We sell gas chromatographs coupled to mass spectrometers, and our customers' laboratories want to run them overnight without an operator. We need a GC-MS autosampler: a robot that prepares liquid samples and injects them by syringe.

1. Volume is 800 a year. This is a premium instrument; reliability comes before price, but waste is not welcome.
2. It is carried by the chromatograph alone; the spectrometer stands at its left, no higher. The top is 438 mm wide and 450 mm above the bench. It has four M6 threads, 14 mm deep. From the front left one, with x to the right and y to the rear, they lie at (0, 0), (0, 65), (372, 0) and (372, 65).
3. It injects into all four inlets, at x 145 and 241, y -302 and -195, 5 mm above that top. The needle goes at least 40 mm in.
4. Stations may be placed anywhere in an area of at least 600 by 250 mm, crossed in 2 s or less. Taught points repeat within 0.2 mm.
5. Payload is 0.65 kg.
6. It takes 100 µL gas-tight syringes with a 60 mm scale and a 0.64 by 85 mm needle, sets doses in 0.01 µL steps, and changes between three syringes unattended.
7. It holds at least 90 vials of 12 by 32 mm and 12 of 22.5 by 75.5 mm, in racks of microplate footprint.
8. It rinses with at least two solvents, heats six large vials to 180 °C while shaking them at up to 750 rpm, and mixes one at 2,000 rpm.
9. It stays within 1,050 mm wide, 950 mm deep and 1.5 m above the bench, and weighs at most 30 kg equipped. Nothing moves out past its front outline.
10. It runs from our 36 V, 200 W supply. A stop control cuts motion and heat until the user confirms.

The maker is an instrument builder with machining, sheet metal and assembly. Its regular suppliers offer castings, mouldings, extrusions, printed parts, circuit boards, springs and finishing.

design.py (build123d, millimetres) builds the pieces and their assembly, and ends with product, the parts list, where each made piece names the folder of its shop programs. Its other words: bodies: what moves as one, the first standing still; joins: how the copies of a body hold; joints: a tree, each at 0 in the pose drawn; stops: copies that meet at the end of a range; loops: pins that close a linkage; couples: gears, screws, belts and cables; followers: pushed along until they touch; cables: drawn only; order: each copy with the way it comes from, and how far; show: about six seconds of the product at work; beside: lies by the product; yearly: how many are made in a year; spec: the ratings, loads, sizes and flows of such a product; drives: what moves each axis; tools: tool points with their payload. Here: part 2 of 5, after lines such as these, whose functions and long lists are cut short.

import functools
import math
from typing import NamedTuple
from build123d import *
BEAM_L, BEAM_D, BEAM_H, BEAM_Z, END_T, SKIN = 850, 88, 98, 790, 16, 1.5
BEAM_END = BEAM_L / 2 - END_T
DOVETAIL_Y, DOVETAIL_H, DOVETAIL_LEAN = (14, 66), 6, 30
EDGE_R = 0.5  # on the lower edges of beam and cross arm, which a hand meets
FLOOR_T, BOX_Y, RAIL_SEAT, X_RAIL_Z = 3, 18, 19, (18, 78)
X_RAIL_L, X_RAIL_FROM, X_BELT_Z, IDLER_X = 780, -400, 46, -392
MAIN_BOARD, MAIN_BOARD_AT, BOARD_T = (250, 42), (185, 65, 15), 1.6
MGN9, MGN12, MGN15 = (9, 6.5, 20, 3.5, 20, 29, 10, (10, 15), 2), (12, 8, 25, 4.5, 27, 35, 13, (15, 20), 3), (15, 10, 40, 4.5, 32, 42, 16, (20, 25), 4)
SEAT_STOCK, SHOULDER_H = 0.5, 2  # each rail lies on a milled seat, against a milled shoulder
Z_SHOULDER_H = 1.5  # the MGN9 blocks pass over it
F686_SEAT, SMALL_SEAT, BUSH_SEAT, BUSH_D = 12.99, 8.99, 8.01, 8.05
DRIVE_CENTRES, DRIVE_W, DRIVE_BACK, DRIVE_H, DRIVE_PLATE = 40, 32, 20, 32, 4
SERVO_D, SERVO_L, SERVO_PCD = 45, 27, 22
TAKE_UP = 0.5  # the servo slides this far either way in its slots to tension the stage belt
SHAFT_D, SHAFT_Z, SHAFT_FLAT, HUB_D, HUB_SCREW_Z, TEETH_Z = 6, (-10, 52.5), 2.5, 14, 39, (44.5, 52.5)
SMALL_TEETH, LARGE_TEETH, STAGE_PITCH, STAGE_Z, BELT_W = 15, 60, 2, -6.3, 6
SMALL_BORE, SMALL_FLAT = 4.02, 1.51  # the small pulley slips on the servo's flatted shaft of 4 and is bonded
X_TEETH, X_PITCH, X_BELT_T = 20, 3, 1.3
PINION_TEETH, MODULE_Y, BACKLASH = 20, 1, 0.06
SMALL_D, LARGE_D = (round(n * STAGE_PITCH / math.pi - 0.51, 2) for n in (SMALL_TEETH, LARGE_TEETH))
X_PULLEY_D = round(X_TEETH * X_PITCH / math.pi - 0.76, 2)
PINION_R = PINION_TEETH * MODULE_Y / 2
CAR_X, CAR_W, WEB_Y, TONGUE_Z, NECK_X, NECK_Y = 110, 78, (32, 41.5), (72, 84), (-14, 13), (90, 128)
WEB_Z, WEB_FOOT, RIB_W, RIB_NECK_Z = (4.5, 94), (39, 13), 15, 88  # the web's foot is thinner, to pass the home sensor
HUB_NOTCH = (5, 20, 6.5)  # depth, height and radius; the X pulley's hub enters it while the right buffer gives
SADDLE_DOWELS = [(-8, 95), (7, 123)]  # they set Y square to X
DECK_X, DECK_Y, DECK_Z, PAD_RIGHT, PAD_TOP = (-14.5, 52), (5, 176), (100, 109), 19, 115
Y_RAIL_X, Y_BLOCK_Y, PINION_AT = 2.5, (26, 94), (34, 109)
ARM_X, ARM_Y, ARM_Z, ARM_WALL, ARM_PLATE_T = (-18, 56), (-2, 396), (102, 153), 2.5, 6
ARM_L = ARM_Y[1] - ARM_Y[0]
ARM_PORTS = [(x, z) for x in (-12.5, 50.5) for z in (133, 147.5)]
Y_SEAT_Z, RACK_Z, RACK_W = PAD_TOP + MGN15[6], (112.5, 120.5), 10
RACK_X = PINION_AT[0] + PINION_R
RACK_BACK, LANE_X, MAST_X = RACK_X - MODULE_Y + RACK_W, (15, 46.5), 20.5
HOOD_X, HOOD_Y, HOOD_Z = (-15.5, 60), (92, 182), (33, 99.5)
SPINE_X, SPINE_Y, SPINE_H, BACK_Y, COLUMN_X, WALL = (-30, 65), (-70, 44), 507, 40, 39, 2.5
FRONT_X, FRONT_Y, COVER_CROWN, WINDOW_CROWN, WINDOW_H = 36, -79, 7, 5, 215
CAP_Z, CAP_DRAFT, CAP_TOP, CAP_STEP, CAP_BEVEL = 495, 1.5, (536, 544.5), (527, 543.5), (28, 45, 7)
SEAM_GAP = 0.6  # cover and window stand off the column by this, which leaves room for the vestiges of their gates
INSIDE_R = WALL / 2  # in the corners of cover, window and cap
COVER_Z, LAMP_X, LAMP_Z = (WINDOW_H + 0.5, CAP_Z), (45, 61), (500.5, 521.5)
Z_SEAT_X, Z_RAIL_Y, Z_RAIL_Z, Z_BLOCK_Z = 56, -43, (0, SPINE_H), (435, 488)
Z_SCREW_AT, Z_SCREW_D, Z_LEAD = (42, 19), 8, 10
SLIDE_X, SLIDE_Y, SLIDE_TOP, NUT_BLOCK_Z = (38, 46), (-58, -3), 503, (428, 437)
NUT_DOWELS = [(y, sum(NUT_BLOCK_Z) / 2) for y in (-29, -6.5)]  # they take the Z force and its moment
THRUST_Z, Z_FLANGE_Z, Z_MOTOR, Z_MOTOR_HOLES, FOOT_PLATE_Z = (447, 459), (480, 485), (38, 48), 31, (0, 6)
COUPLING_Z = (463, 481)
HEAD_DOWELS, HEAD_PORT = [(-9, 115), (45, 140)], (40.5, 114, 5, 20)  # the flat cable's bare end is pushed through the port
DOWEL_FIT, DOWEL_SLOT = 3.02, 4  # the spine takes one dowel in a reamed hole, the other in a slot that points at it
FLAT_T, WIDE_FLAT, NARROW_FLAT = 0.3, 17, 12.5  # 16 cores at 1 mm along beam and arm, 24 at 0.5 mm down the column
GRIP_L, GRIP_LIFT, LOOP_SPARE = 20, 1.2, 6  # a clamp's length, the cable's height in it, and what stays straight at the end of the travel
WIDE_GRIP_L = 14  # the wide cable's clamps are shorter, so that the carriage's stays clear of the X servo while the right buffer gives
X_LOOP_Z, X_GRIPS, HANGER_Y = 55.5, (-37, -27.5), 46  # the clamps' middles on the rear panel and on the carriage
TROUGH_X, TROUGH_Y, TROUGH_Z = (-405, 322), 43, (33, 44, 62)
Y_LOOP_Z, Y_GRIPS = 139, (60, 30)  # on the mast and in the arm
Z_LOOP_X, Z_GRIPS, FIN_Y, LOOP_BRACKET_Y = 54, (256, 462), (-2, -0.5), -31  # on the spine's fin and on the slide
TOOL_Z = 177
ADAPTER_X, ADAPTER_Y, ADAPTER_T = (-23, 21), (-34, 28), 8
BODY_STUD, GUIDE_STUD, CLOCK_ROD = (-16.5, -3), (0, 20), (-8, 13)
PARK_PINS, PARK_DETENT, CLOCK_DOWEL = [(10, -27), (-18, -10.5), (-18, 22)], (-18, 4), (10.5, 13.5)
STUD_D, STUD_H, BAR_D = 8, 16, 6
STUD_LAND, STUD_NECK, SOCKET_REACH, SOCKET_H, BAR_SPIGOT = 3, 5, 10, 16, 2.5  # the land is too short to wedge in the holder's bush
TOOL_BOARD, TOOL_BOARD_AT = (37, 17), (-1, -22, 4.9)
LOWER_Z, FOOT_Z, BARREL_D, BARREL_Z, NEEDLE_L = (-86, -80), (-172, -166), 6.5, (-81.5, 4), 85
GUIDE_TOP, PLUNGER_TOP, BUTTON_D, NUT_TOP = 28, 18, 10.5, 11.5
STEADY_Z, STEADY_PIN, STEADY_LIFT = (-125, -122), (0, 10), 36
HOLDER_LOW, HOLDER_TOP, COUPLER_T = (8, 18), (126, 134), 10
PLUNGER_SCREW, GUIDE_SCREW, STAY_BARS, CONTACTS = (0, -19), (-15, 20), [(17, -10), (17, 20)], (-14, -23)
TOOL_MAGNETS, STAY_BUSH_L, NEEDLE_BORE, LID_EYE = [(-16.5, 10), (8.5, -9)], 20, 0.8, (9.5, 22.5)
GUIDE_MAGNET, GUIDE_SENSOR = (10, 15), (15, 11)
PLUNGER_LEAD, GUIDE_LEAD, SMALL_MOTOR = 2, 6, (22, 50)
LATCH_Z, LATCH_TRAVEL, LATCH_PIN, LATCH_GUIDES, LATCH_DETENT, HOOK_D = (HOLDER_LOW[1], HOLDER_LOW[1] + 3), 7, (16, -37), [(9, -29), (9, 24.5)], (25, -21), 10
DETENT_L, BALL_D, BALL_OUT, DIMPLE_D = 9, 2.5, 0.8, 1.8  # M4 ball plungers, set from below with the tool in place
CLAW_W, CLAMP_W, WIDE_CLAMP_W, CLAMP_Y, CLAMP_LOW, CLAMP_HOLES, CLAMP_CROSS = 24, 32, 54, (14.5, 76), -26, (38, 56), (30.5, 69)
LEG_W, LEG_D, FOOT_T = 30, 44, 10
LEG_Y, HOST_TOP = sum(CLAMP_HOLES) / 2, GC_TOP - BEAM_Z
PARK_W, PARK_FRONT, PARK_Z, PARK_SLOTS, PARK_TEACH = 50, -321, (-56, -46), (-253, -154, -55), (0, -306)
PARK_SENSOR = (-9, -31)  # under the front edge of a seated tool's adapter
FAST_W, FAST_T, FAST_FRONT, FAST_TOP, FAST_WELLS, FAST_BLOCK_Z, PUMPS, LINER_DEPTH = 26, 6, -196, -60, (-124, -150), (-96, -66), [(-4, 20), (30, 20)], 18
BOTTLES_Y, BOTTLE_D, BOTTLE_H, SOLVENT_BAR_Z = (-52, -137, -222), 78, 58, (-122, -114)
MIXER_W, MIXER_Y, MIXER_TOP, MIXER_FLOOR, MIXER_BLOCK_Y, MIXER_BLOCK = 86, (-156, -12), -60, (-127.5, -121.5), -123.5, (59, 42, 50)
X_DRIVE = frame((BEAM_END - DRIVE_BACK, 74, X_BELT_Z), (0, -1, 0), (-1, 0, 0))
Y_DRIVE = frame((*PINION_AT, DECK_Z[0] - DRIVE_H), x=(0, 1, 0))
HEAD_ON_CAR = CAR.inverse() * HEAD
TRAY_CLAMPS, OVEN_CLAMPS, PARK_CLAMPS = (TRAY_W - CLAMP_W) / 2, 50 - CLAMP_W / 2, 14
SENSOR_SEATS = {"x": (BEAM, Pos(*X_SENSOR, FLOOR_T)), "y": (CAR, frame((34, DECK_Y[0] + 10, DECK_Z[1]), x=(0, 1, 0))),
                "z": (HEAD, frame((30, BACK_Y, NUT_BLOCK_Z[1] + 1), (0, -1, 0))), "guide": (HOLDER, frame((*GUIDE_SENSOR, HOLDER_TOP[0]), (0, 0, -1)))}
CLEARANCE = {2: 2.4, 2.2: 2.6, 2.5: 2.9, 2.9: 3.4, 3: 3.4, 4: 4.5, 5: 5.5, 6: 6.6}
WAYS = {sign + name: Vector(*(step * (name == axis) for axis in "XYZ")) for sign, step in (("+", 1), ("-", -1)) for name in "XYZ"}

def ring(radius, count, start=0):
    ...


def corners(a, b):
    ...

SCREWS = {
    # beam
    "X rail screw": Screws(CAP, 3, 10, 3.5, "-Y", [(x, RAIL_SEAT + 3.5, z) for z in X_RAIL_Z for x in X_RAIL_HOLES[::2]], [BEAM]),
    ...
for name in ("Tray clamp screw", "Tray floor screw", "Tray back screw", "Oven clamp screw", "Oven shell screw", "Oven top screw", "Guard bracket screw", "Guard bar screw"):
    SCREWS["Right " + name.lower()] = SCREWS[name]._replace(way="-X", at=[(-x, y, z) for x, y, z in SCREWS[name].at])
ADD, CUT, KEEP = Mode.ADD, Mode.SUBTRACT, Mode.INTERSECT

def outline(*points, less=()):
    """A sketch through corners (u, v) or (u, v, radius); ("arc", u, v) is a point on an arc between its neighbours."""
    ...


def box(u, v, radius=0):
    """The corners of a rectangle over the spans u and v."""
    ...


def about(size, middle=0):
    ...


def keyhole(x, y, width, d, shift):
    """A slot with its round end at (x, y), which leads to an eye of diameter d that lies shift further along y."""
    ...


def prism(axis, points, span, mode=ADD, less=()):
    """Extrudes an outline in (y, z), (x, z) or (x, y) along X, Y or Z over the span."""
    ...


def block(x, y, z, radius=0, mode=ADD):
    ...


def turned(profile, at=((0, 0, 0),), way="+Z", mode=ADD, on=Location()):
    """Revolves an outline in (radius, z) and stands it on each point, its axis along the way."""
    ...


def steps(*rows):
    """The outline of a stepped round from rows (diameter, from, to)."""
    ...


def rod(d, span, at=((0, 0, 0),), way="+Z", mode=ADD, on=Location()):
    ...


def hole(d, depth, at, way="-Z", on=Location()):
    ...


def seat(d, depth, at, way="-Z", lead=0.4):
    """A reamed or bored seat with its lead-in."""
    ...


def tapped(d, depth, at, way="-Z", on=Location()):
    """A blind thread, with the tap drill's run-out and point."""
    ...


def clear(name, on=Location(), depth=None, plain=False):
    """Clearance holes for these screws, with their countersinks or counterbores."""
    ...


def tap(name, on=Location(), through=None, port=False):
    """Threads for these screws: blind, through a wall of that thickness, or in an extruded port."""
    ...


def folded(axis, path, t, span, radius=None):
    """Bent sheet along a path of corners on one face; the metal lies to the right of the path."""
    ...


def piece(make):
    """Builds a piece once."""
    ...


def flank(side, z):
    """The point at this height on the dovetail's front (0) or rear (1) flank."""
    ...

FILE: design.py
@piece
def make_tensioner():
    """Carries the idler's axle, and slides on its slots to tension the belt"""
    with BuildPart() as part:
        prism("Y", box((IDLER_X - 9, IDLER_X + 46), about(16, X_BELT_Z), 3), (BOX_Y, BOX_Y + 3),
              less=[box((x - 4, x + 4), about(3.4, z), 1.7) for x, _, z in SCREWS["Tensioner screw"].at])
        hole(4, 3, [(IDLER_X, BOX_Y, X_BELT_Z)], "+Y")
    return part.part


@piece
def make_idler():
    r, bore = X_PULLEY_D / 2, SMALL_SEAT / 2
    with BuildPart() as part:
        turned([(bore, 0), (11, 0), (11, 0.8), (r, 0.8), (r, 7.2), (11, 7.2), (11, 8), (bore + 0.3, 8), (bore, 7.7)])
    return part.part


def belt_loop(a, b, centres, t):
    """Inner and outer outline of a belt's back round wheels of radius a at the origin and b along +x."""
    lean = math.asin((a - b) / centres)
    s, c = math.sin(lean), math.cos(lean)
    return [[(p * s, p * c), ("arc", -p, 0), (p * s, -p * c), (centres + q * s, -q * c), ("arc", centres + q, 0), (centres + q * s, q * c)] for p, q in ((a, b), (a + t, b + t))]


@piece
def make_x_belt():
    inside, outside = belt_loop(X_PULLEY_D / 2, X_PULLEY_D / 2, BEAM_END - DRIVE_BACK - IDLER_X, X_BELT_T)
    with BuildPart() as part:
        prism("Z", outside, about(BELT_W, sum(TEETH_Z) / 2), less=[inside])
    return part.part


# ---- Drive unit
@piece
def make_drive_housing():
    with BuildPart() as part:
        block((-DRIVE_BACK, DRIVE_CENTRES + 17), about(DRIVE_W), (0, DRIVE_PLATE), 2)
        prism("Z", [(-DRIVE_BACK, -DRIVE_W / 2, 2), (16, -DRIVE_W / 2), (16, DRIVE_W / 2), (-DRIVE_BACK, DRIVE_W / 2, 2)], (DRIVE_PLATE, DRIVE_H))
        seat(F686_SEAT, DRIVE_H, [(0, 0, DRIVE_H)])
        seat(F686_SEAT, 1, [(0, 0, 0)], "+Z")
        for d, x, y in [(12.1, DRIVE_CENTRES, 0), *((CLEARANCE[3], x, y) for x, y, _ in SCREWS["Servo screw"].at)]:
            block(about(d + 2 * TAKE_UP, x), about(d, y), (0, DRIVE_PLATE), d / 2, CUT)
        tap("X drive screw", X_DRIVE.inverse())
        tap("Y drive screw", Y_DRIVE.inverse())
    return part.part


@piece
def make_servo():
    with BuildPart() as part:
        turned([(2.05, -2), (6, -2), (6, 0), (SERVO_D / 2, 0, 1), (SERVO_D / 2, SERVO_L - 6), (SERVO_D / 2 - 1, SERVO_L - 6), (SERVO_D / 2 - 1, SERVO_L, 1), (0, SERVO_L), (0, 10), (2.05, 10)])
        hole(3, 5, [(x, y, 0) for x, y in ring(SERVO_PCD / 2, 3)], "+Z")
    return part.part


@piece
def make_motor_shaft(d, out, flat):
    """From 10 inside the motor's face to its end, with a flat."""
    with BuildPart() as part:
        rod(d, (-out, 9.95))
        block(about(d), (-d, 0.5 - d / 2), (-out, flat - out), mode=CUT)
    return part.part


@piece
def make_drive_shaft():
    with BuildPart() as part:
        rod(SHAFT_D, SHAFT_Z)
        chamfer(part.edges().filter_by(GeomType.CIRCLE), 0.4)
        for z in (STAGE_Z, HUB_SCREW_Z):
            block(about(SHAFT_D), (SHAFT_FLAT, SHAFT_D), about(5, z), mode=CUT)
    return part.part


def grooves(count, d, width, depth, z):
    hole(width, z[1] - z[0], [(x, y, z[0]) for x, y in ring(d / 2 - depth + width / 2, count)], "+Z")


@piece
def make_small_pulley():
    low, high = about(BELT_W + 0.6, STAGE_Z)
    half = math.sqrt(SMALL_BORE ** 2 / 4 - SMALL_FLAT ** 2)
    with BuildPart() as part:
        turned(steps((12.5, low - 0.7, low), (SMALL_D, low, high), (12.5, high, high + 0.7)))
        grooves(SMALL_TEETH, SMALL_D, 1.2, 0.75, (low, high))
        prism("Z", [(-half, -SMALL_FLAT), (half, -SMALL_FLAT), ("arc", 0, SMALL_BORE / 2)], (low - 1, high + 1), CUT)
    return part.part


@piece
def make_large_pulley():
    with BuildPart() as part:
        turned([(3.01, -10), (LARGE_D / 2, -10), (LARGE_D / 2, -2.5), (4, -2.5), (4, -1), (3.01, -1)])
        grooves(LARGE_TEETH, LARGE_D, 1.2, 0.75, (-10, -2.5))
        hole(3, LARGE_D / 2, [(0, 0, STAGE_Z)], "+Y")
    return part.part


@piece
def make_stage_belt():
    inside, outside = belt_loop(LARGE_D / 2, SMALL_D / 2, DRIVE_CENTRES, 0.7)
    with BuildPart() as part:
        prism("Z", outside, about(BELT_W, STAGE_Z), less=[inside])
    return part.part


def hub():
    """The nose bears on the bearing's inner ring; a set screw bears on the shaft's flat."""
    turned(steps((8, DRIVE_H + 1, DRIVE_H + 2), (HUB_D, DRIVE_H + 2, TEETH_Z[0])))
    rod(SHAFT_D + 0.02, (DRIVE_H, TEETH_Z[1]), mode=CUT)
    hole(3, HUB_D / 2, [(0, 0, HUB_SCREW_Z)], "+Y")


@piece
def make_x_pulley():
    low, high = TEETH_Z[0] + 0.7, TEETH_Z[1] - 0.7
    with BuildPart() as part:
        turned(steps((23, TEETH_Z[0], low), (X_PULLEY_D, low, high), (23, high, TEETH_Z[1])))
        grooves(X_TEETH, X_PULLEY_D, 1.9, 1.25, (low, high))
        hub()
    return part.part


@piece
def make_pinion():
    pressure = math.radians(20)
    base, root, tip = PINION_R * math.cos(pressure), PINION_R - 1.25 * MODULE_Y, PINION_R + MODULE_Y

    def half(r):
        angle = math.acos(min(base / r, 1))
        return (math.pi * MODULE_Y / 2 - BACKLASH) / (2 * PINION_R) + math.tan(pressure) - pressure - math.tan(angle) + angle

    def polar(r, angle):
        return (r * math.cos(angle), r * math.sin(angle))

    teeth = []
    for k in range(PINION_TEETH):
        mid = 2 * math.pi * k / PINION_TEETH
        teeth += [polar(root, mid - half(base)), polar(base, mid - half(base)), ("arc", *polar(PINION_R, mid - half(PINION_R))), polar(tip, mid - half(tip)),
                  polar(tip, mid + half(tip)), ("arc", *polar(PINION_R, mid + half(PINION_R))), polar(base, mid + half(base)), polar(root, mid + half(base))]
    with BuildPart() as part:
        prism("Z", teeth, TEETH_Z)
        hub()
    return part.part


# ---- Carriage
@piece
def carriage_profile():
    (front, back), (low, top), (foot, knee) = WEB_Y, WEB_Z, WEB_FOOT
    with BuildPart() as part:
        prism("X", [(front, low), (foot, low), (foot, knee), (back, knee), (back, TONGUE_Z[0], 0.8), (NECK_Y[1], TONGUE_Z[0]), (NECK_Y[1], TONGUE_Z[1]), (NECK_Y[0] - 0.5, TONGUE_Z[1]),
                    (NECK_Y[0] - 0.5, RIB_NECK_Z), (BEAM_D - 5, RIB_NECK_Z, 1), (BEAM_D - 5, top, 1), (front, top)], about(CAR_W))
    return part.part


@piece
def make_carriage():
    """Web on the four ball blocks; its ribbed tongue leaves by the rear slot"""
    deep, high, radius = HUB_NOTCH
    with BuildPart() as part:
        add(carriage_profile())
        for neck, rib, edge in zip(NECK_X, about(RIB_W), about(CAR_W + 20)):
            prism("Z", [(neck, BEAM_D - 5, 6.5), (edge, BEAM_D - 5), (edge, 140), (neck, 140)], (TONGUE_Z[0], WEB_Z[1]), CUT)
            prism("Z", [(rib, WEB_Y[1], 3.2), (edge, WEB_Y[1]), (edge, 140), (rib, 140)], (TONGUE_Z[1], WEB_Z[1]), CUT)
        prism("Y", box((CAR_W / 2 - deep, CAR_W), about(high, X_BELT_Z), radius), WEB_Y, CUT)
        for name in ("X block screw", "Belt clamp screw", "Hanger screw", "Saddle screw"):
            clear(name, plain=True)
        for name in ("X block screw", "Belt clamp screw"):
            rod(6.5, (-SCREWS[name].sunk, 0), SCREWS[name].at, "-Y", CUT)  # DIN 974; a drill of this size reaches past the tongue
        seat(4.02, 12, [(*at, TONGUE_Z[1]) for at in SADDLE_DOWELS])
    return part.part


@piece
def make_hanger():
    """Reaches from the tongue into the trough, and carries the moving end of the beam's flat loop"""
    with BuildPart() as part:
        folded("X", [(HANGER_Y, TROUGH_Z[1] + 1.5), (HANGER_Y, TONGUE_Z[0]), (65, TONGUE_Z[0])], SKIN, (-CAR_W / 2, X_GRIPS[1] + WIDE_GRIP_L / 2))
        hole(2.2, SKIN, [(x, y, TONGUE_Z[0]) for x, y, _ in SCREWS["Hanger screw"].at])
    return part.part


@piece
def make_belt_clamp():
    """Pushed sideways onto the belt before the carriage goes in; the lip at the toothed slot's mouth keeps the belt in"""
    run, front, lip = X_BELT_Z + X_PULLEY_D / 2, 21.5, 0.8
    with BuildPart() as part:
        block((-4, 25), (front, WEB_Y[0]), (50, 64))
        prism("X", [(front, run - 0.02), (28.7, run - 0.02), (28.7, run + X_BELT_T + 0.02), (front + lip, run + X_BELT_T + 0.02), (front + lip, run + X_BELT_T - 0.4), (front, run + X_BELT_T)], (-4, 25), CUT)
        hole(1.9, 7.2, [(-1.5 + X_PITCH * k, front, run - 0.3) for k in range(9)], "+Y")
        hole(2.3, 8, [(x, WEB_Y[0], z) for x, _, z in SCREWS["Belt clamp screw"].at], "-Y")
    return part.part


@piece
def make_riser():
    with BuildPart() as part:
        block(NECK_X, NECK_Y, (TONGUE_Z[1], DECK_Z[0]), 2)
        clear("Saddle screw")
        seat(3.99, DECK_Z[0] - TONGUE_Z[1], [(*at, DECK_Z[0]) for at in SADDLE_DOWELS])
        tap("Hood screw")
    return part.part


@piece
def make_deck():
    """Carries the Y blocks on its thick pad over the beam, and the Y drive behind it"""
    with BuildPart() as part:
        block(DECK_X, DECK_Y, DECK_Z, 3)
        prism("Z", [(DECK_X[0], DECK_Y[0], 3), (PAD_RIGHT, DECK_Y[0]), (PAD_RIGHT, NECK_Y[1], 3), (DECK_X[0], NECK_Y[1])], (DECK_Z[1], PAD_TOP))
        rod(23, DECK_Z, [(*PINION_AT, 0)], mode=CUT)
        block((-8, 14), (132, 168), DECK_Z, 4, CUT)  # the arm's flat cable comes up here
        clear("Y block screw")
        clear("Y drive screw")
        tap("Saddle screw", through=PAD_TOP - DECK_Z[0])
        seat(4.02, PAD_TOP - DECK_Z[0], [(*at, DECK_Z[0]) for at in SADDLE_DOWELS], "+Z")
        tap("Mast screw", through=9)
        tap("Sensor screw", SENSOR_SEATS["y"][1], through=9)
    return part.part


@piece
def make_cable_mast():
    """Carries the clamp for the fixed end of the arm's flat loop"""
    with BuildPart() as part:
        folded("Y", [(40.5, DECK_Z[1]), (MAST_X, DECK_Z[1]), (MAST_X, Y_LOOP_Z + 10)], SKIN, about(GRIP_L, Y_GRIPS[0]))
        clear("Mast screw")
    return part.part


@piece
def make_hood():
    """Covers the Y drive and its board"""
    (left, right), (front, rear), (low, top) = HOOD_X, HOOD_Y, HOOD_Z
    with BuildPart() as part:
        folded("Y", [(right - 3.5, low), (left, low), (left, top)], SKIN, (front, rear - 5))
        folded("X", [(rear, low + 6), (rear, low), (rear - 6, low)], SKIN, (left + 3.5, right - 3.5))
        folded("Z", [(left + 3.5, rear), (right, rear), (right, front)], SKIN, (low + 5, top))
        clear("Hood screw")
        hole(4.2, SKIN, [(x, y, low) for x, y, _ in SCREWS["Carriage board screw"].at], "+Z")
    return part.part


# ---- Cross arm
@piece
def arm_profile(stock=0):
    """A closed box over the rail, a lane with a lip for the flat loop, a ledge for the rack."""
    (left, right), (low, top), t, (near, far) = ARM_X, ARM_Z, ARM_WALL, LANE_X
    shoulder, lip = Y_RAIL_X - MGN15[0] / 2, Y_LOOP_Z - WIDE_FLAT / 2 - 1
    with BuildPart() as part:
        prism("Y", [(left, low, EDGE_R), (left, top, 3), (right, top, 3), (right, low, EDGE_R), (right - t, low, EDGE_R), (right - t, RACK_Z[1] - 4), (RACK_BACK - stock, RACK_Z[1] - 4), (RACK_BACK - stock, RACK_Z[1] - stock),
                    (far, RACK_Z[1] - stock), (far, lip - t, 1), (far - 3.5, lip - t), (far - 3.5, lip), (far, lip), (far, top - t, 1), (near, top - t, 1), (near, Y_SEAT_Z - stock),
                    (shoulder + stock, Y_SEAT_Z - stock), (shoulder + stock, Y_SEAT_Z - SHOULDER_H), (left + t, Y_SEAT_Z - SHOULDER_H, 1), (left + t, low, EDGE_R)], ARM_Y,
              less=[[(12.5, Y_SEAT_Z + 6, 1), (12.5, top - t, 1), (-8.5, top - t, 1), (-8.5, 143.5, 2), (left + t, 143, 1), (left + t, Y_SEAT_Z + 6, 1)],
                    box((far + 2, right - t), (137, 143.5), 1)])
        hole(3.3, ARM_L, [(x, ARM_Y[0], z) for x, z in ARM_PORTS], "+Y")
    return part.part


@piece
def make_arm():
    """Extrusion; the seats and shoulders of rail and rack are milled in one setting, which fixes the pinion's mesh."""
    with BuildPart() as part:
        add(arm_profile())
        tap("Arm plate screw", port=True)
        tap("Arm cap screw", port=True)
        tap("Y rail screw", through=6)
        tap("Rack screw")
    return part.part


@piece
def make_rack():
    pitch, lean = math.pi * MODULE_Y, math.tan(math.radians(20))
    first, last = (int((y - PINION_AT[1]) / pitch) for y in ARM_Y)
    face = []
    for k in range(first, last + 1):  # a gap faces the pinion's axis
        y, half = PINION_AT[1] + k * pitch, pitch / 4 + BACKLASH / 2
        face += [(RACK_X + x * MODULE_Y, y + side * (half - x * MODULE_Y * lean)) for x, side in ((-1, -1), (1.25, -1), (1.25, 1), (-1, 1))]
    start, end = face[1][1], face[-2][1]  # it begins and ends in a gap
    with BuildPart() as part:
        prism("Z", [(RACK_BACK, start), *face[1:-1], (RACK_BACK, end)], RACK_Z)
        clear("Rack screw")
    return part.part


@piece
def make_arm_plate():
    """Couples the head to the arm"""
    x, z, w, h = HEAD_PORT
    shift = HEAD_ON_CAR.position
    with BuildPart() as part:
        prism("Y", box(ARM_X, (ARM_Z[0], 172), 3), (ARM_Y[0] - ARM_PLATE_T, ARM_Y[0]), less=[box(about(w, x + shift.X), about(h, z + shift.Z), 2.2)])
        clear("Arm plate screw")
        tap("Head screw", HEAD_ON_CAR, through=ARM_PLATE_T)
        hole(2.99, ARM_PLATE_T, [(x, SPINE_Y[1], z) for x, z in HEAD_DOWELS], "+Y", HEAD_ON_CAR)
    return part.part


@piece
def make_arm_cap():
    """Its arch passes over the deck's window and both leads that rise there; the left tab carries the buffer."""
    (left, right), top, low = ARM_X, ARM_Z[1], PAD_TOP + 1
    with BuildPart() as part:
        prism("Y", [(left, low), (-4, low), (-4, Y_SEAT_Z + 1, 3), (43, Y_SEAT_Z + 1, 3), (43, 126.5), (right, 126.5), (right, top, 3), (left, top, 3)], (ARM_Y[1], ARM_Y[1] + 4))
        clear("Arm cap screw")
    return part.part


# ---- Head
@piece
def spine_profile(stock=0):
    (left, right), (front, back), t = SPINE_X, SPINE_Y, WALL
    shoulder, fin = Z_RAIL_Y - MGN9[0] / 2, SLIDE_X[1] + 2
    with BuildPart() as part:
        prism("Z", [(left, -22), (left, back, 2), (right, back, 2), (right, front, 3), (COLUMN_X, front, 1), (COLUMN_X, front + 8), (COLUMN_X + t, front + 8), (COLUMN_X + t, front + t, 1), (right - t, front + t, 1),
                    (right - t, shoulder - t, 1), (Z_SEAT_X - Z_SHOULDER_H, shoulder - t), (Z_SEAT_X - Z_SHOULDER_H, shoulder + stock), (Z_SEAT_X - stock, shoulder + stock), (Z_SEAT_X - stock, Z_RAIL_Y + 5), (right - t, Z_RAIL_Y + 5, 1),
                    (right - t, FIN_Y[0], 0.5), (fin, FIN_Y[0]), (fin, FIN_Y[1]), (right - t, FIN_Y[1], 1), (right - t, BACK_Y, 1), (left + 3, BACK_Y, 1), (left + 3, -22)], (0, SPINE_H))
    return part.part


@piece
def make_spine():
    """Extrusion: back wall, left wall, and the column that holds the Z drive, with a milled rail seat and a fin for the flat loop."""
    x, z, w, h = HEAD_PORT
    back, (pivot, far) = SPINE_Y[1] - BACK_Y, (Vector(u, BACK_Y, v) for u, v in HEAD_DOWELS)
    with BuildPart() as part:
        add(spine_profile())
        prism("Y", box(about(w, x), about(h, z), 2.2), (BACK_Y, SPINE_Y[1]), CUT)
        for name in ("Head screw", "Z bracket screw", "Foot plate screw"):
            clear(name)
        hole(DOWEL_FIT, back, [pivot], "+Y")
        with BuildSketch(Plane(far, x_dir=far - pivot, z_dir=WAYS["+Y"])):  # the second dowel only stops the head from turning
            SlotOverall(DOWEL_SLOT, DOWEL_FIT)
        extrude(amount=back, mode=CUT)
        hole(3, back, [(x, BACK_Y, z) for x, _, z in SCREWS["Head board screw"].at], "+Y")
        tap("Z rail screw")
        tap("Head cover screw", through=3)
        tap("Window screw", through=3)
        tap("Head cap screw", through=back)
        tap("Sensor screw", SENSOR_SEATS["z"][1], through=back)
    return part.part


@piece
def front_shell(crown, z):
    """Lies on the spine's left wall, bows round the front, and ends beside the column."""
    left, t = SPINE_X[0], WALL
    inside, end = FRONT_Y + 2.2, COLUMN_X - SEAM_GAP
    with BuildPart() as part:
        prism("Z", [(left, BACK_Y), (left - t, BACK_Y), (left - t, -23), (-FRONT_X, FRONT_Y + 3), ("arc", 0.5 - FRONT_X, FRONT_Y + 1.2), (2.5 - FRONT_X, FRONT_Y - 0.5), ("arc", 0, FRONT_Y - crown),
                    (FRONT_X - 2.5, FRONT_Y - 0.5), ("arc", FRONT_X - 0.8, FRONT_Y + 0.8), (FRONT_X + 0.3, FRONT_Y + 2.5), (end, SPINE_Y[0] + 1), (end - t + 0.1, SPINE_Y[0] + 1.9),
                    (FRONT_X - 2.6, inside), ("arc", 0, FRONT_Y - crown + t), (t + 0.1 - FRONT_X, inside), (left, -23)], z)
        fillet(part.edges().filter_by(Axis.Z).filter_by_position(Axis.Y, *about(0.1, inside)), INSIDE_R)
    return part.part


@piece
def make_head_cover():
    with BuildPart() as part:
        add(front_shell(COVER_CROWN, COVER_Z))
        clear("Head cover screw")
    return part.part


@piece
def make_window():
    with BuildPart() as part:
        add(front_shell(WINDOW_CROWN, (0, WINDOW_H)))
        clear("Window screw")
    return part.part


def cap_plan(z, inset=0):
    """The cap's section, or with the wall as inset that of the room in it."""
    d = inset + (z - CAP_Z) * math.tan(math.radians(CAP_DRAFT))
    left, right, front, back = SPINE_X[0] - 3 + d, SPINE_X[1] + 2.9 - d, SPINE_Y[0] - 2.9 + d, SPINE_Y[1] + 2.85 - d
    nose, r, a, b = FRONT_Y - 0.8 + d, 4.5 - inset, d - FRONT_X - 0.5, FRONT_X - d
    crown, rest = ("arc", 0, nose - COVER_CROWN + 0.5), [(b + 2, front), (right, front, r), (right, back, r), (left, back, r)]
    if inset:
        room = outline((a, nose + 0.5), crown, (b, nose + 0.5), *rest)
        return Pos(0, 0, z) * room.fillet_2d(WALL, room.vertices().sort_by(Axis.Y)[:2])
    return Pos(0, 0, z) * outline((a, nose + r), ("arc", a + 0.3 * r, nose + 0.3 * r), (a + r, nose), crown, (b - r, nose), ("arc", b - 0.35 * r, nose + 0.25 * r), (b + 0.5, nose + 0.8 * r), *rest)


def cap_slope(heights, front, inset=0):
    (a, b), back = (h - inset for h in heights), SPINE_Y[1] + 3
    rise = (b - a) / (back - front)
    return [(-100, a - rise * (100 + front)), (60, b + rise * (60 - back)), (60, 570), (-100, 570)]


def cap_seam(z, inset=0):
    d = inset + (z - CAP_STEP[0]) * 0.06
    return Pos(0, 0, z) * outline((FRONT_X - 3 - d, -100), ("arc", FRONT_X + 2 - d, -35), (FRONT_X - 9 - d, 60), (90, 60), (90, -100))


def cap_crown(inset=0):
    """A sloping crown, bevelled at the rear left."""
    wide, long, drop = CAP_BEVEL
    loft([cap_plan(z, inset) for z in (CAP_Z, 550)], ruled=True)
    prism("X", cap_slope(CAP_TOP, FRONT_Y - 5, inset), (-60, 100), CUT)
    split(bisect_by=Plane((SPINE_X[0] - 3, SPINE_Y[1] + 3, CAP_TOP[1] - drop), z_dir=(-drop / wide, drop / long / 2, 1)).offset(-inset), keep=Keep.BOTTOM)


@piece
def cap_body():
    """The cap's outside, stepped down over the column along a bowed seam."""
    with BuildPart() as step:
        loft([cap_seam(515), cap_seam(560)], ruled=True)
        prism("X", cap_slope(CAP_STEP, SPINE_Y[0] - 3), (0, 100), KEEP)
        fillet(step.faces().sort_by(Axis.Z)[0].edges().sort_by(Axis.X)[0], INSIDE_R)
    with BuildPart() as part:
        cap_crown()
        add(step.part, mode=CUT)
    return part.part


@piece
def cap_room():
    """The room in the cap, rounded under the step and under the crown"""
    under_roof = lambda edge: edge.bounding_box().min.Z > 520
    with BuildPart() as step:
        loft([cap_plan(z, WALL) for z in (CAP_Z, 550)], ruled=True)
        prism("X", cap_slope(CAP_STEP, SPINE_Y[0] - 3, WALL), (-60, 100), CUT)
        split(bisect_by=Plane.YZ.offset(20))
        fillet(step.edges().filter_by(under_roof).sort_by(Axis.X)[1:], INSIDE_R)
    with BuildPart() as part:
        cap_crown(WALL)
        loft([cap_seam(z, WALL) for z in (CAP_Z, 560)], ruled=True, mode=CUT)
        fillet(part.edges().filter_by(under_roof), INSIDE_R)
        add(step.part)
    return part.part


@piece
def make_head_cap():
    with BuildPart() as part:
        add(cap_body())
        add(cap_room(), mode=CUT)
        prism("Y", box(LAMP_X, LAMP_Z, 1), (SPINE_Y[0] - 5, SPINE_Y[0] + 2), CUT)
        rod(3.4, (-2, 4), SCREWS["Head cap screw"].at, "-Y", CUT)
    return part.part


@piece
def make_lamp():
    with BuildPart() as part:
        prism("Y", box((LAMP_X[0] + 0.05, LAMP_X[1] - 0.05), (LAMP_Z[0] + 0.05, LAMP_Z[1] - 0.05), 1), (SPINE_Y[0] - 2.6, SPINE_Y[0] - 0.2))
        block((LAMP_X[0] + 1, LAMP_X[1] - 1), (SPINE_Y[0] - 0.2, SPINE_Y[0] + 5), (SPINE_H + 1, LAMP_Z[1] - 1))
    return part.part

@piece
def make_z_bracket():
    """The head's top plate: thrust bearings in the lower jaw, the motor on the upper one"""
    x, y = Z_SCREW_AT
    with BuildPart() as part:
        prism("X", [(y - 19, THRUST_Z[0]), (BACK_Y, THRUST_Z[0]), (BACK_Y, Z_FLANGE_Z[1]), (y - 19, Z_FLANGE_Z[1]), (y - 19, Z_FLANGE_Z[0]), (BACK_Y - 8, Z_FLANGE_Z[0], 2), (BACK_Y - 8, THRUST_Z[1], 2), (y - 19, THRUST_Z[1])], about(38, x))
        hole(22, 5, [(x, y, Z_FLANGE_Z[1])])
        seat(F686_SEAT, 12, [(x, y, THRUST_Z[0])], "+Z")
        front, rear = ([(*p[:2], Z_FLANGE_Z[1]) for p in SCREWS["Z motor screw"].at if (p[1] > y) == far] for far in (False, True))
        hole(3, 5, front)
        tapped(3, 6, rear)
        tap("Z bracket screw")
    return part.part


@piece
def make_foot_plate():
    """Carries the screw's lower bearing"""
    with BuildPart() as part:
        block((29.5, 61), (2, BACK_Y), FOOT_PLATE_Z, 2)
        seat(F686_SEAT, FOOT_PLATE_Z[1] - FOOT_PLATE_Z[0], [(*Z_SCREW_AT, FOOT_PLATE_Z[1])])
        tap("Foot plate screw")
    return part.part


@piece
def make_z_motor():
    d, length = Z_MOTOR
    with BuildPart() as part:
        block(about(d), about(d), (0, 3), 2)
        turned(steps((21.9, -2, 0), (d - 1, 0, length - 18), (d - 3, length - 18, length - 7), (d - 7, length - 7, length)))
        rod(5.1, (-2, 10), mode=CUT)
        hole(3.4, 3, [(x, y, 3) for x, y in corners(Z_MOTOR_HOLES, Z_MOTOR_HOLES)])
    return part.part


@piece
def make_z_coupling():
    """Set down on the bearing nut, which it locks."""
    low, high = COUPLING_Z
    with BuildPart() as part:
        turned([(3.01, low), (7.5, low), (7.5, low + 7), (6.5, low + 7), (6.5, high - 7), (7.5, high - 7), (7.5, high), (2.51, high), (2.51, low + 9.5), (3.01, low + 9.5)])
        hole(3, 8, [(0, 0, z) for _, _, z in SCREWS["Coupling set screw"].at], "-Y")
    return part.part


@piece
def make_z_screw():
    with BuildPart() as part:
        turned(steps((6, FOOT_PLATE_Z[0] + 2, FOOT_PLATE_Z[1] + 1.5), (Z_SCREW_D, FOOT_PLATE_Z[1] + 1.5, THRUST_Z[0] - 1), (6, THRUST_Z[0] - 1, COUPLING_Z[0] + 9)))
        block(about(6), (-4, -2.5), (COUPLING_Z[0], COUPLING_Z[0] + 9), mode=CUT)
    return part.part


@piece
def make_z_nut():
    low, high = NUT_BLOCK_Z
    with BuildPart() as part:
        turned([(4.03, low), (7.95, low), (7.95, high), (14, high), (14, high + 4), (4.03, high + 4)], [(*Z_SCREW_AT, 0)])
        clear("Z nut screw")
    return part.part


@piece
def make_nut_block():
    """Its lug is dowelled and screwed to the slide"""
    (x, y), (low, top), lug = Z_SCREW_AT, NUT_BLOCK_Z, SLIDE_X[0] - 6
    with BuildPart() as part:
        prism("Z", [(x - 16, y + 15, 4), (x + 16, y + 15, 4), (x + 16, y - 15, 4), (SLIDE_X[0], y - 15, 5.2), (SLIDE_X[0], -33), (lug, -33), (lug, -3, 5.2), (x - 16, y - 15, 4)], NUT_BLOCK_Z)
        seat(16.02, top - low, [(x, y, top)])
        tap("Z nut screw", through=top - low)
        clear("Nut block screw")
        seat(3.02, 6, [(SLIDE_X[0], *at) for at in NUT_DOWELS], "-X", 0.3)
    return part.part


@piece
def make_slide():
    """Rides on the Z blocks and carries the holder out under the head"""
    on = Pos(0, 0, TOOL_Z)
    with BuildPart() as part:
        prism("X", box(SLIDE_Y, (TOOL_Z + HOLDER_LOW[0], SLIDE_TOP), 3), SLIDE_X,
              less=[*(box((SLIDE_Y[0] + 11, SLIDE_Y[1] - 11), z, 7) for z in ((205, 243), (255, 293), (322, 356), (380, 412))),
                    box(about(16, LOOP_BRACKET_Y + 3), about(GRIP_L + 4, Z_GRIPS[1]), 2)])
        clear("Z block screw")
        clear("Holder screw", on)
        tap("Nut block screw", through=8)
        tap("Loop bracket screw", through=8)
        seat(2.99, 8, [(SLIDE_X[0], *at) for at in NUT_DOWELS], "+X", 0.3)
        hole(3, 8, [(SLIDE_X[0], y, z) for _, y, z in SCREWS["Holder board screw"].at], "+X")
    return part.part


@piece
def make_loop_bracket():
    """Reaches through the slide, and carries the moving end of the column's flat loop"""
    x, y = SLIDE_X[0] - SKIN, LOOP_BRACKET_Y
    with BuildPart() as part:
        folded("Z", [(x, -49), (x, y), (Z_LOOP_X + 7.5, y)], SKIN, about(GRIP_L, Z_GRIPS[1]))
        clear("Loop bracket screw")
    return part.part


# ---- Tool holder
def holder_plate(z, inner, way):
    """The stay bars are spigoted into its inner face."""
    prism("Z", [(-25.5, ADAPTER_Y[0], 4), (SLIDE_X[0], ADAPTER_Y[0]), (SLIDE_X[0], -5), (25, -5, 4), (25, 32, 4), (-25.5, 32, 4)], z)
    hole(BAR_D + 0.05, BAR_SPIGOT, [(*at, inner) for at in STAY_BARS], way)
    tapped(3, 9, [(SLIDE_X[0], y, h) for _, y, h in SCREWS["Holder screw"].at if z[0] < h < z[1]], "-X")


@piece
def make_holder_top():
    with BuildPart() as part:
        holder_plate(HOLDER_TOP, HOLDER_TOP[0], "+Z")
        hole(13.5, 8, [(*at, HOLDER_TOP[1]) for at in (PLUNGER_SCREW, GUIDE_SCREW)])
        clear("Small motor screw")
        clear("Stay top screw")
        tap("Sensor screw", SENSOR_SEATS["guide"][1], through=8)
    return part.part


@piece
def make_holder_bottom():
    low, top = HOLDER_LOW
    with BuildPart() as part:
        holder_plate(HOLDER_LOW, top, "-Z")
        seat(11.99, 10, [(*BODY_STUD, top)])
        seat(3.99, 10, [(*CLOCK_DOWEL, top)], lead=0.3)
        hole(16, NUT_TOP + 0.5 - low, [(0, 0, low)], "+Z")
        hole(BUTTON_D + 1.5, 10, [(0, 0, top)])
        seat(BUTTON_D + 1.5, 10, [(*GUIDE_STUD, low)], "+Z", 1)
        hole(8.1, 10, [(*CONTACTS, top)])
        hole(6.1, 3.05, [(*at, low) for at in TOOL_MAGNETS], "+Z")
        for at in (PLUNGER_SCREW, GUIDE_SCREW):
            hole(7.5, 10, [(*at, top)])
            seat(SMALL_SEAT, 4.5, [(*at, top)])
        hole(3, 10, [(*at, top) for at in LATCH_GUIDES])
        hole(4, 10, [(*LATCH_DETENT, top)])
        clear("Stay foot screw")
    return part.part


@piece
def make_latch():
    """Shut, it lies in the body stud's groove. Open, it frees that stud, and holds down the plunger's button and the guide's collar while their sockets are drawn off"""
    (x, front), (_, rear), far = *LATCH_GUIDES, 34
    slot = about(4.2, x)
    with BuildPart() as part:
        prism("Z", [(4.5, -41, 2), (20.5, -41, 2), (28.5, -31, 2), (28.5, -10.5, 2), (21.5, -10.5, 2), (21.5, -15, 1), (13.4, -15, 2), (13.4, far), (slot[1], far), (slot[1], rear - 2.5, 2), (slot[0], rear - 2.5, 2),
                    (slot[0], far), (-10.5, far, 2), (-10.5, 12, 1), (-24, 12, 2), (-24, -8, 2), (4.5, -8, 1)], LATCH_Z,
              less=[keyhole(*BODY_STUD, STUD_NECK + 0.3, STUD_D + 0.8, LATCH_TRAVEL), box(slot, (front - 2, front + LATCH_TRAVEL + 2), 2),
                    *(keyhole(u, v + LATCH_TRAVEL, STUD_D + 0.6, BUTTON_D + 1, -LATCH_TRAVEL) for u, v in ((0, 0), GUIDE_STUD))])
        hole(DIMPLE_D, 3, [(LATCH_DETENT[0], LATCH_DETENT[1] + y, LATCH_Z[1]) for y in (0, LATCH_TRAVEL)])
        clear("Latch pin screw")
    return part.part


@piece
def make_latch_pin():
    """Goes into a hole in the park; its head hooks under the adapter's front edge as a second lock"""
    r = HOOK_D / 2
    with BuildPart() as part:
        turned([(0, -3), (r - 1, -3), (r, -2), (r, -0.5), (r - 0.3, -0.2), (2.5, -0.2), (2.5, LATCH_Z[0]), (0, LATCH_Z[0])])
        tapped(3, 6.5, [(0, 0, LATCH_Z[0])])
    return part.part


def coupler(points, screw, bar, socket):
    prism("Z", points, (0, COUPLER_T))
    hole(12, COUPLER_T, [(*socket, COUPLER_T)])  # M12 x 1
    hole(10, COUPLER_T, [(*screw, COUPLER_T)])  # M10 x 1
    seat(BUSH_SEAT, COUPLER_T, [(*bar, COUPLER_T)])


@piece
def make_plunger_coupler():
    with BuildPart() as part:
        coupler([(-8.5, 8.5, 6), (-7.5, -27, 6), (9, -27, 6), (24, -15, 5), (24, -4, 5), (8, 8.5, 6)], PLUNGER_SCREW, STAY_BARS[0], (0, 0))
    return part.part


@piece
def make_guide_coupler():
    with BuildPart() as part:
        coupler(box((-23, 24), about(17, GUIDE_STUD[1]), 6), GUIDE_SCREW, STAY_BARS[1], GUIDE_STUD)
        hole(4.1, 2, [(*GUIDE_MAGNET, COUPLER_T)])
    return part.part


def tapped_bar(length):
    rod(BAR_D, (0, length))
    tapped(3, 7.5, [(0, 0, 0)], "+Z")
    tapped(3, 7.5, [(0, 0, length)])


@piece
def make_stay_bar():
    with BuildPart() as part:
        tapped_bar(HOLDER_TOP[0] - HOLDER_LOW[1] + 2 * BAR_SPIGOT)
    return part.part


@piece
def make_socket():
    """M12 x 1 cup; the magnet in its bottom holds the stud's end, and the bore leaves it 0.5 of room all round"""
    r = STUD_D / 2 + 0.3
    with BuildPart() as part:
        turned([(r + 0.5, 0), (5.4, 0), (6, 0.6), (6, 8), (5.3, 8), (5.3, COUPLER_T), (7, COUPLER_T), (7, SOCKET_H - 0.5), (6.5, SOCKET_H), (0, SOCKET_H),
                (0, SOCKET_REACH + 4), (4.025, SOCKET_REACH + 4), (4.025, SOCKET_REACH), (r, SOCKET_REACH), (r, 0.5)])
        for side in (-1, 1):  # spanner flats
            block(sorted((side * 6, side * 8)), about(14), (SOCKET_H - 5, SOCKET_H), mode=CUT)
    return part.part


@piece
def make_small_motor():
    d, length = SMALL_MOTOR
    with BuildPart() as part:
        turned(steps((13.4, -1.5, 0), (d, 0, length - 10), (d - 1.5, length - 10, length)))
        rod(6.1, (-2, 10), mode=CUT)
        hole(2, 5, [(x, 0, 0) for x in (-9, 9)], "+Z")
    return part.part


@piece
def make_small_screw():
    with BuildPart() as part:
        turned(steps((4, HOLDER_LOW[1] - 5, HOLDER_LOW[1]), (6, HOLDER_LOW[1], HOLDER_TOP[1] + 9.95)))
    return part.part


@piece
def make_small_nut():
    with BuildPart() as part:
        prism("Z", ring(6.5, 6), (COUPLER_T, COUPLER_T + 3))
        rod(10, (0, COUPLER_T))
        rod(6.06, (0, COUPLER_T + 3), mode=CUT)
    return part.part


@piece
def make_contact_block():
    with BuildPart() as part:
        rod(8, HOLDER_LOW)
        rod(1, (TOOL_BOARD_AT[2] + BOARD_T, HOLDER_LOW[0]), [(x, y, 0) for x, y in corners(3, 3)])
    return part.part


# ---- Syringe tool
@piece
def make_adapter():
    x, y, z = TOOL_BOARD_AT
    with BuildPart() as part:
        block(ADAPTER_X, ADAPTER_Y, (0, ADAPTER_T), 4)
        block(about(TOOL_BOARD[0] + 0.6, x), about(TOOL_BOARD[1] + 0.6, y), (z, ADAPTER_T), 3.2, CUT)
        block(about(6, CLOCK_DOWEL[0]), about(4.06, CLOCK_DOWEL[1]), (ADAPTER_T - 4.5, ADAPTER_T), 2, CUT)
        hole(3, ADAPTER_T, [(*at, 0) for at in (BODY_STUD, *PARK_PINS)], "+Z")
        hole(3.4, ADAPTER_T, [(*CLOCK_ROD, 0)], "+Z")
        hole(10, ADAPTER_T, [(0, 0, 0)], "+Z")  # M10 x 1: the syringe goes in from above
        hole(DIMPLE_D, 1.5, [(*PARK_DETENT, 0)], "+Z")
        hole(6.1, 3.05, [(*at, ADAPTER_T) for at in TOOL_MAGNETS])
        seat(BUSH_SEAT, ADAPTER_T, [(*GUIDE_STUD, ADAPTER_T)])
        clear("Adapter screw")
    return part.part


@piece
def make_tool_spine():
    with BuildPart() as part:
        block(about(8, 10), about(16, 2), (LOWER_Z[1], 0))
        tap("Adapter screw")
        tap("Lower plate screw")
    return part.part


@piece
def make_lower_plate():
    top = LOWER_Z[1]
    with BuildPart() as part:
        block((-11.5, 14.5), (-8, 26.5), LOWER_Z, 4)
        seat(BARREL_D + 0.1, top - BARREL_Z[0], [(0, 0, top)])
        hole(3.4, 6, [(0, 0, top)])
        hole(3.1, 6, [(*CLOCK_ROD, top)])
        hole(3.3, 6, [(*STEADY_PIN, top)])
        seat(BUSH_SEAT, 6, [(*GUIDE_STUD, top)])
        clear("Lower plate screw")
    return part.part


@piece
def make_stud():
    """As the body stud, its land centres the tool and its groove takes the latch."""
    land, r, (low, high) = STUD_D / 2 - 0.01, STUD_D / 2 - 0.2, (z - ADAPTER_T for z in LATCH_Z)
    with BuildPart() as part:
        turned([(0, -5), (1.1, -5), (1.5, -4.6), (1.5, -1), (1.1, -1), (1.1, 0), (land, 0), (land, STUD_LAND), (r, STUD_LAND + 0.5), (r, low - 0.5), (STUD_NECK / 2, low - 0.5),
                (STUD_NECK / 2, high + 0.25), (r, high + 0.25), (r, STUD_H - 1.2), (r - 1.2, STUD_H), (0, STUD_H)])
    return part.part


@piece
def make_park_pin():
    """Three of them slide into the park's keyholes, which place the tool and hold it square while the holder lifts off"""
    neck = PARK_Z[0] - PARK_Z[1] - 0.15
    with BuildPart() as part:
        turned([(0, neck - 2.5), (2.3, neck - 2.5), (3.5, neck - 1.3), (3.5, neck - 0.3), (3.2, neck), (2, neck), (2, 0), (1.1, 0), (1.1, 1), (1.5, 1), (1.5, 4.1), (1.1, 4.5), (0, 4.5)])
    return part.part


@piece
def make_guide_bar():
    with BuildPart() as part:
        tapped_bar(GUIDE_TOP - 1 - FOOT_Z[1])
    return part.part


@piece
def make_guide_collar():
    """Clamped under the guide stud; the guide hangs on its rim, and the open latch lies over its shoulder."""
    bore, shoulder = BAR_D / 2 + 0.025, LATCH_Z[0] - 0.5
    with BuildPart() as part:
        turned([(bore, ADAPTER_T), (BUTTON_D / 2, ADAPTER_T), (BUTTON_D / 2, shoulder - 0.3), (BUTTON_D / 2 - 0.3, shoulder), (STUD_D / 2, shoulder), (STUD_D / 2, GUIDE_TOP), (1.6, GUIDE_TOP), (1.6, GUIDE_TOP - 1), (bore, GUIDE_TOP - 1)])
    return part.part


@piece
def make_guide_foot():
    """Its eye drops over the tip of the incubator's knob, to slide the lid both ways."""
    with BuildPart() as part:
        block((-11.5, 15), (-9, 26.5), FOOT_Z, 4)
        seat(4.6, 6, [(*LID_EYE, FOOT_Z[0])], "+Z")
        seat(5.02, 6, [(0, 0, FOOT_Z[0])], "+Z")
        seat(3.03, 6, [(*CLOCK_ROD, FOOT_Z[1])], lead=0.3)
        clear("Guide foot screw")
    return part.part


@piece
def make_foot_insert():
    """Guides the needle's tip; its countersunk head holds the vial magnet against the foot"""
    (low, high), r = FOOT_Z, NEEDLE_BORE / 2
    with BuildPart() as part:
        turned([(r, low - 5), (4.2, low - 5), (4.2, low - 4.7), (2.52, low - 3.02), (2.52, high), (r + 1.8, high), (r, high - 1.8)])
    return part.part


@piece
def make_vial_magnet():
    low = FOOT_Z[0]
    with BuildPart() as part:
        turned([(4.25, low - 5), (7, low - 5), (7, low), (2.6, low), (2.6, low - 3.1), (4.25, low - 4.75)])
    return part.part


@piece
def make_steady():
    """Hangs halfway down the needle against kinking; the rising foot takes it along"""
    top = STEADY_Z[1]
    with BuildPart() as part:
        block((-11.5, 5), (-4.5, 25), STEADY_Z, 3)
        seat(NEEDLE_BORE, 3, [(0, 0, top)], lead=1.4)
        seat(BAR_D + 0.06, 3, [(*GUIDE_STUD, top)], lead=0.3)
        seat(3.03, 3, [(*STEADY_PIN, top)], lead=0.3)
        hole(3.1, 3, [(*CLOCK_ROD, top)])
    return part.part


@piece
def make_steady_pin():
    with BuildPart() as part:
        turned(steps((3, STEADY_Z[0], LOWER_Z[1]), (5, LOWER_Z[1], LOWER_Z[1] + 1)))
    return part.part


@piece
def make_retaining_nut():
    """M10 x 1, turned by its knurl; it centres the barrel, and its O-ring presses the glass onto the lower plate's seat."""
    bore, roof = BARREL_D / 2 + 0.05, BARREL_Z[1] + 1.2
    with BuildPart() as part:
        turned([(bore + 0.3, 1), (4.5, 1), (5, 1.5), (5, ADAPTER_T - 1.5), (4.3, ADAPTER_T - 1.5), (4.3, ADAPTER_T), (7.5, ADAPTER_T), (7.5, NUT_TOP - 0.4), (7.1, NUT_TOP), (1.2, NUT_TOP), (1.2, roof), (bore, roof), (bore, 1.3)])
    return part.part


@piece
def make_barrel():
    with BuildPart() as part:
        turned(box((0.76, BARREL_D / 2), BARREL_Z))
    return part.part


@piece
def make_needle():
    low = BARREL_Z[0] - 3.5
    with BuildPart() as part:
        turned([(0.1, low - NEEDLE_L), (0.32, low - NEEDLE_L + 1.5), (0.32, low), (1.5, low), (1.5, BARREL_Z[0]), (0.1, BARREL_Z[0])])
    return part.part


@piece
def make_plunger():
    with BuildPart() as part:
        turned(steps((1.46, BARREL_Z[0] + 0.2, NUT_TOP), (BUTTON_D, NUT_TOP, PLUNGER_TOP - 0.5), (STUD_D, PLUNGER_TOP - 0.5, PLUNGER_TOP)))
        hole(3, 6, [(0, 0, PLUNGER_TOP)])
    return part.part


# ---- Clamps and legs
@piece
def clamp_profile(width):
    with BuildPart() as part:
        prism("X", [(CLAMP_Y[0], CLAMP_LOW), (CLAMP_Y[1], CLAMP_LOW, 2), (CLAMP_Y[1], -0.5, 2), flank(1, -0.5), flank(1, -DOVETAIL_H), (CLAMP_Y[0], -DOVETAIL_H)], about(width))
    return part.part


@piece
def claw_profile(width):
    with BuildPart() as part:
        prism("X", [(0, CLAMP_LOW, 2), (CLAMP_Y[0], CLAMP_LOW), (CLAMP_Y[0], CLAMP_LOW + 4), (flank(0, -7)[0], CLAMP_LOW + 4), flank(0, -7), flank(0, -0.5), (0, -0.5, 1)], about(width))
    return part.part


def clamp_places(width):
    return [Pos(x, 0, 0) for x in ((0,) if width < WIDE_CLAMP_W else (-PARK_CLAMPS, PARK_CLAMPS))]


@piece
def make_clamp(width=CLAMP_W):
    """Hooks behind the dovetail; a bracket is screwed under it or to its side."""
    with BuildPart() as part:
        add(clamp_profile(width))
        for on in clamp_places(width):
            clear("Clamp screw", on)
            tap("Claw screw", on)
        if width == CLAMP_W:
            for side, way in ((-1, "+X"), (1, "-X")):
                tapped(4, 11.2, [(side * width / 2, y, -17) for y in CLAMP_CROSS], way)
    return part.part


@piece
def make_claw(width=CLAW_W):
    """Pivots on its heel, so that the screw draws its lip onto the dovetail."""
    with BuildPart() as part:
        add(claw_profile(width))
        for on in clamp_places(width):
            clear("Claw screw", on)
    return part.part


@piece
def make_leg():
    y0, y1 = about(LEG_D - 2 * WALL, LEG_Y)
    x = LEG_W / 2 - WALL
    a, b = CLAMP_HOLES
    void = [(x, y0, 2), (x, y1, 2), (1.25, y1, 1), (1.25, b + 5, 1), (5, b + 4.5, 2), (5, b - 4.5, 2), (1.25, b - 5, 1), (1.25, a + 5, 1), (5, a + 4.5, 2), (5, a - 4.5, 2), (1.25, a - 5, 1), (1.25, y0, 1)]
    low = HOST_TOP + FOOT_T
    with BuildPart() as part:
        prism("Z", box(about(LEG_W), about(LEG_D, LEG_Y), 4), (low, CLAMP_LOW), less=[void, [(-u, *rest) for u, *rest in void]])
        hole(4.2, CLAMP_LOW - low, [(0, y, low) for y in CLAMP_HOLES], "+Z")
        tap("Clamp screw", port=True)
        tap("Leg screw", port=True)
    return part.part


@piece
def make_leg_foot():
    """Bolted to the chromatograph's top"""
    with BuildPart() as part:
        block(about(44), (20, 185), (HOST_TOP, HOST_TOP + FOOT_T), 6)
        clear("Leg screw")
        clear("Host screw")
    return part.part


# ---- Tool park
@piece
def make_park_plate():
    """A tool is set down through the keyholes' eyes and drawn back into their slots, where a ball plunger keeps it."""
    top = PARK_Z[1]
    with BuildPart() as part:
        block(about(PARK_W), (PARK_FRONT, CLAMP_Y[1] - 2), PARK_Z, 3)
        for y in PARK_SLOTS:
            block((-12.5, 16), (y - 10 - LATCH_TRAVEL, y + 27.5), PARK_Z, 4, CUT)
            for u, v in PARK_PINS:
                prism("Z", keyhole(u, y + v, 4.2, 7.6, -LATCH_TRAVEL), PARK_Z, CUT)
            hole(HOOK_D + 0.5, 10, [(LATCH_PIN[0], y + LATCH_PIN[1] - LATCH_TRAVEL, top)])
            hole(4, 10, [(PARK_DETENT[0], y + PARK_DETENT[1], top)])
            block(about(24, PARK_SENSOR[0]), about(5, y + PARK_SENSOR[1]), (top - 3, top), 2.2, CUT)
            hole(2.4, 10, [(PARK_SENSOR[0], y + PARK_SENSOR[1], top)])  # the sensor's lead
        hole(6.05, 10, [(*PARK_TEACH, top)])
        tap("Park clamp screw", through=10)
        tap("Park rib screw")
    return part.part


@piece
def make_park_riser():
    top, low = CLAMP_LOW, PARK_Z[1]
    with BuildPart() as part:
        prism("X", [(0, top), (CLAMP_Y[1] - 2, top), (CLAMP_Y[1] - 2, low), (-20, low), (-20, low + 2), ("arc", -6.5, low + 7)], about(PARK_W))
        clear("Park clamp screw")
    return part.part


@piece
def make_park_rib():
    top = PARK_Z[1]
    with BuildPart() as part:
        prism("X", [(PARK_FRONT + 2, top, 2), (CLAMP_Y[1] - 2, top, 2), (CLAMP_Y[1] - 2, top - 62, 6), (-150, top - 62), (PARK_FRONT + 2, top - 38, 6)], (PARK_W / 2, PARK_W / 2 + 5))
        clear("Park rib screw")
    return part.part


@piece
def make_park_sensor():
    with BuildPart() as part:
        block(*map(about, (23.9, 4.9), PARK_SENSOR), (-3, 0), 2.2)
    return part.part


@piece
def make_teach_ring():
    """The needle guide is set into its cup to teach the station's place; the floor is so high that the foot clears a parked tool."""
    with BuildPart() as part:
        turned([(0, -4), (2.6, -4), (3, -3.6), (3, 0), (11, 0), (11, 7), (10.5, 7.5), (7.2, 7.5), (7.2, 5), (0, 5)])
    return part.part


# ---- Fast wash
@piece
def make_wash_arm():
    with BuildPart() as part:
        folded("X", [(FAST_FRONT, FAST_TOP), (-48, FAST_TOP), (-2, CLAMP_LOW), (CLAMP_Y[1] - 4, CLAMP_LOW)], FAST_T, about(FAST_W))
        hole(5.5, FAST_T, [(0, y, CLAMP_LOW) for y in CLAMP_HOLES])
        hole(4.5, FAST_T, [(0, y, FAST_TOP) for y in FAST_WELLS])
        clear("Wash block screw")
    return part.part


@piece
def make_pump_box():
    top, low = CLAMP_LOW - FAST_T, -70
    with BuildPart() as part:
        block((-21, 48), (4, 66), (low, top), 3)
        hole(20.1, 36, [(x, y, low) for x, y in PUMPS], "+Z")
        block((9, 44), (36, 62), (low, top - 4), 6.5, CUT)
        tap("Pump box screw")
        hole(3, 7, [(x, 4, z) for x, _, z in SCREWS["Pump set screw"].at], "+Y")
    return part.part


@piece
def make_pump():
    with BuildPart() as part:
        rod(20, (0, 36))
        rod(3, (-8, 0), [(0, y, 0) for y in (-5, 5)])
    return part.part


FITTINGS = [*((0, y) for y in FAST_WELLS), (-6.5, -184), (6.5, -184)]


@piece
def make_wash_block():
    """Solvent rises in two glass liners, which the arm keeps in, runs over into the trough, and leaves by the front fittings."""
    low, top = FAST_BLOCK_Z
    with BuildPart() as part:
        block(about(FAST_W), (FAST_FRONT, -103), FAST_BLOCK_Z, 2)
        block(about(19), (-187, -115), (top - 5, top), 3.2, CUT)
        hole(9.1, LINER_DEPTH, [(0, y, top) for y in FAST_WELLS])
        hole(2.4, top - low, [(x, y, low) for x, y in FITTINGS], "+Z")
        tapped(5, 9.3, [(x, y, low) for x, y in FITTINGS], "+Z")
        tap("Wash block screw")
    return part.part


@piece
def make_fitting():
    with BuildPart() as part:
        prism("Z", ring(4.6, 6), (-6, 0))
        turned(steps((7, -20, -6), (5, -6, 8)))
        rod(2, (-20, 8), mode=CUT)
    return part.part


# ---- Solvent and wash stations
@piece
def make_post(low, screws):
    with BuildPart() as part:
        prism("X", [(2, CLAMP_LOW), (66, CLAMP_LOW), (66, CLAMP_LOW - 18, 6), (42, low), (-8, low)], about(CLAW_W), less=[[(9, CLAMP_LOW - 8, 5.5), (29, CLAMP_LOW - 8, 5.5), (29, low + 20, 5.5), (4, low + 20, 5.5)]])
        tap("Clamp screw")
        tap(screws)
    return part.part


def make_solvent_post():
    return make_post(SOLVENT_BAR_Z[1], "Solvent bar screw")


def make_mixer_post():
    return make_post(MIXER_FLOOR[1], "Mixer base screw")


@piece
def make_solvent_bar():
    with BuildPart() as part:
        block(about(CLAW_W), (BOTTLES_Y[-1] - 20, 42), SOLVENT_BAR_Z, 4)
        clear("Solvent bar screw")
        tap("Seat screw", through=8)
    return part.part


@piece
def make_bottle_seat():
    with BuildPart() as part:
        turned([(2.25, 0), (35, 0), (35, 7.5), (34.5, 8), (31.5, 8), (31.5, 4), (4.48, 4), (2.25, 1.77)])
    return part.part


@piece
def make_bottle():
    r = BOTTLE_D / 2
    with BuildPart() as part:
        turned([(0, 0), (31, 0), (31, 4.5), (r, 9, 5), (r, 42, 16), (9, 48, 2), (9, BOTTLE_H - 2), (6, BOTTLE_H - 2), (6, 45.5, 2), (r - 2.5, 40, 14), (r - 2.5, 10, 4), (28, 3), (0, 3)])
    return part.part
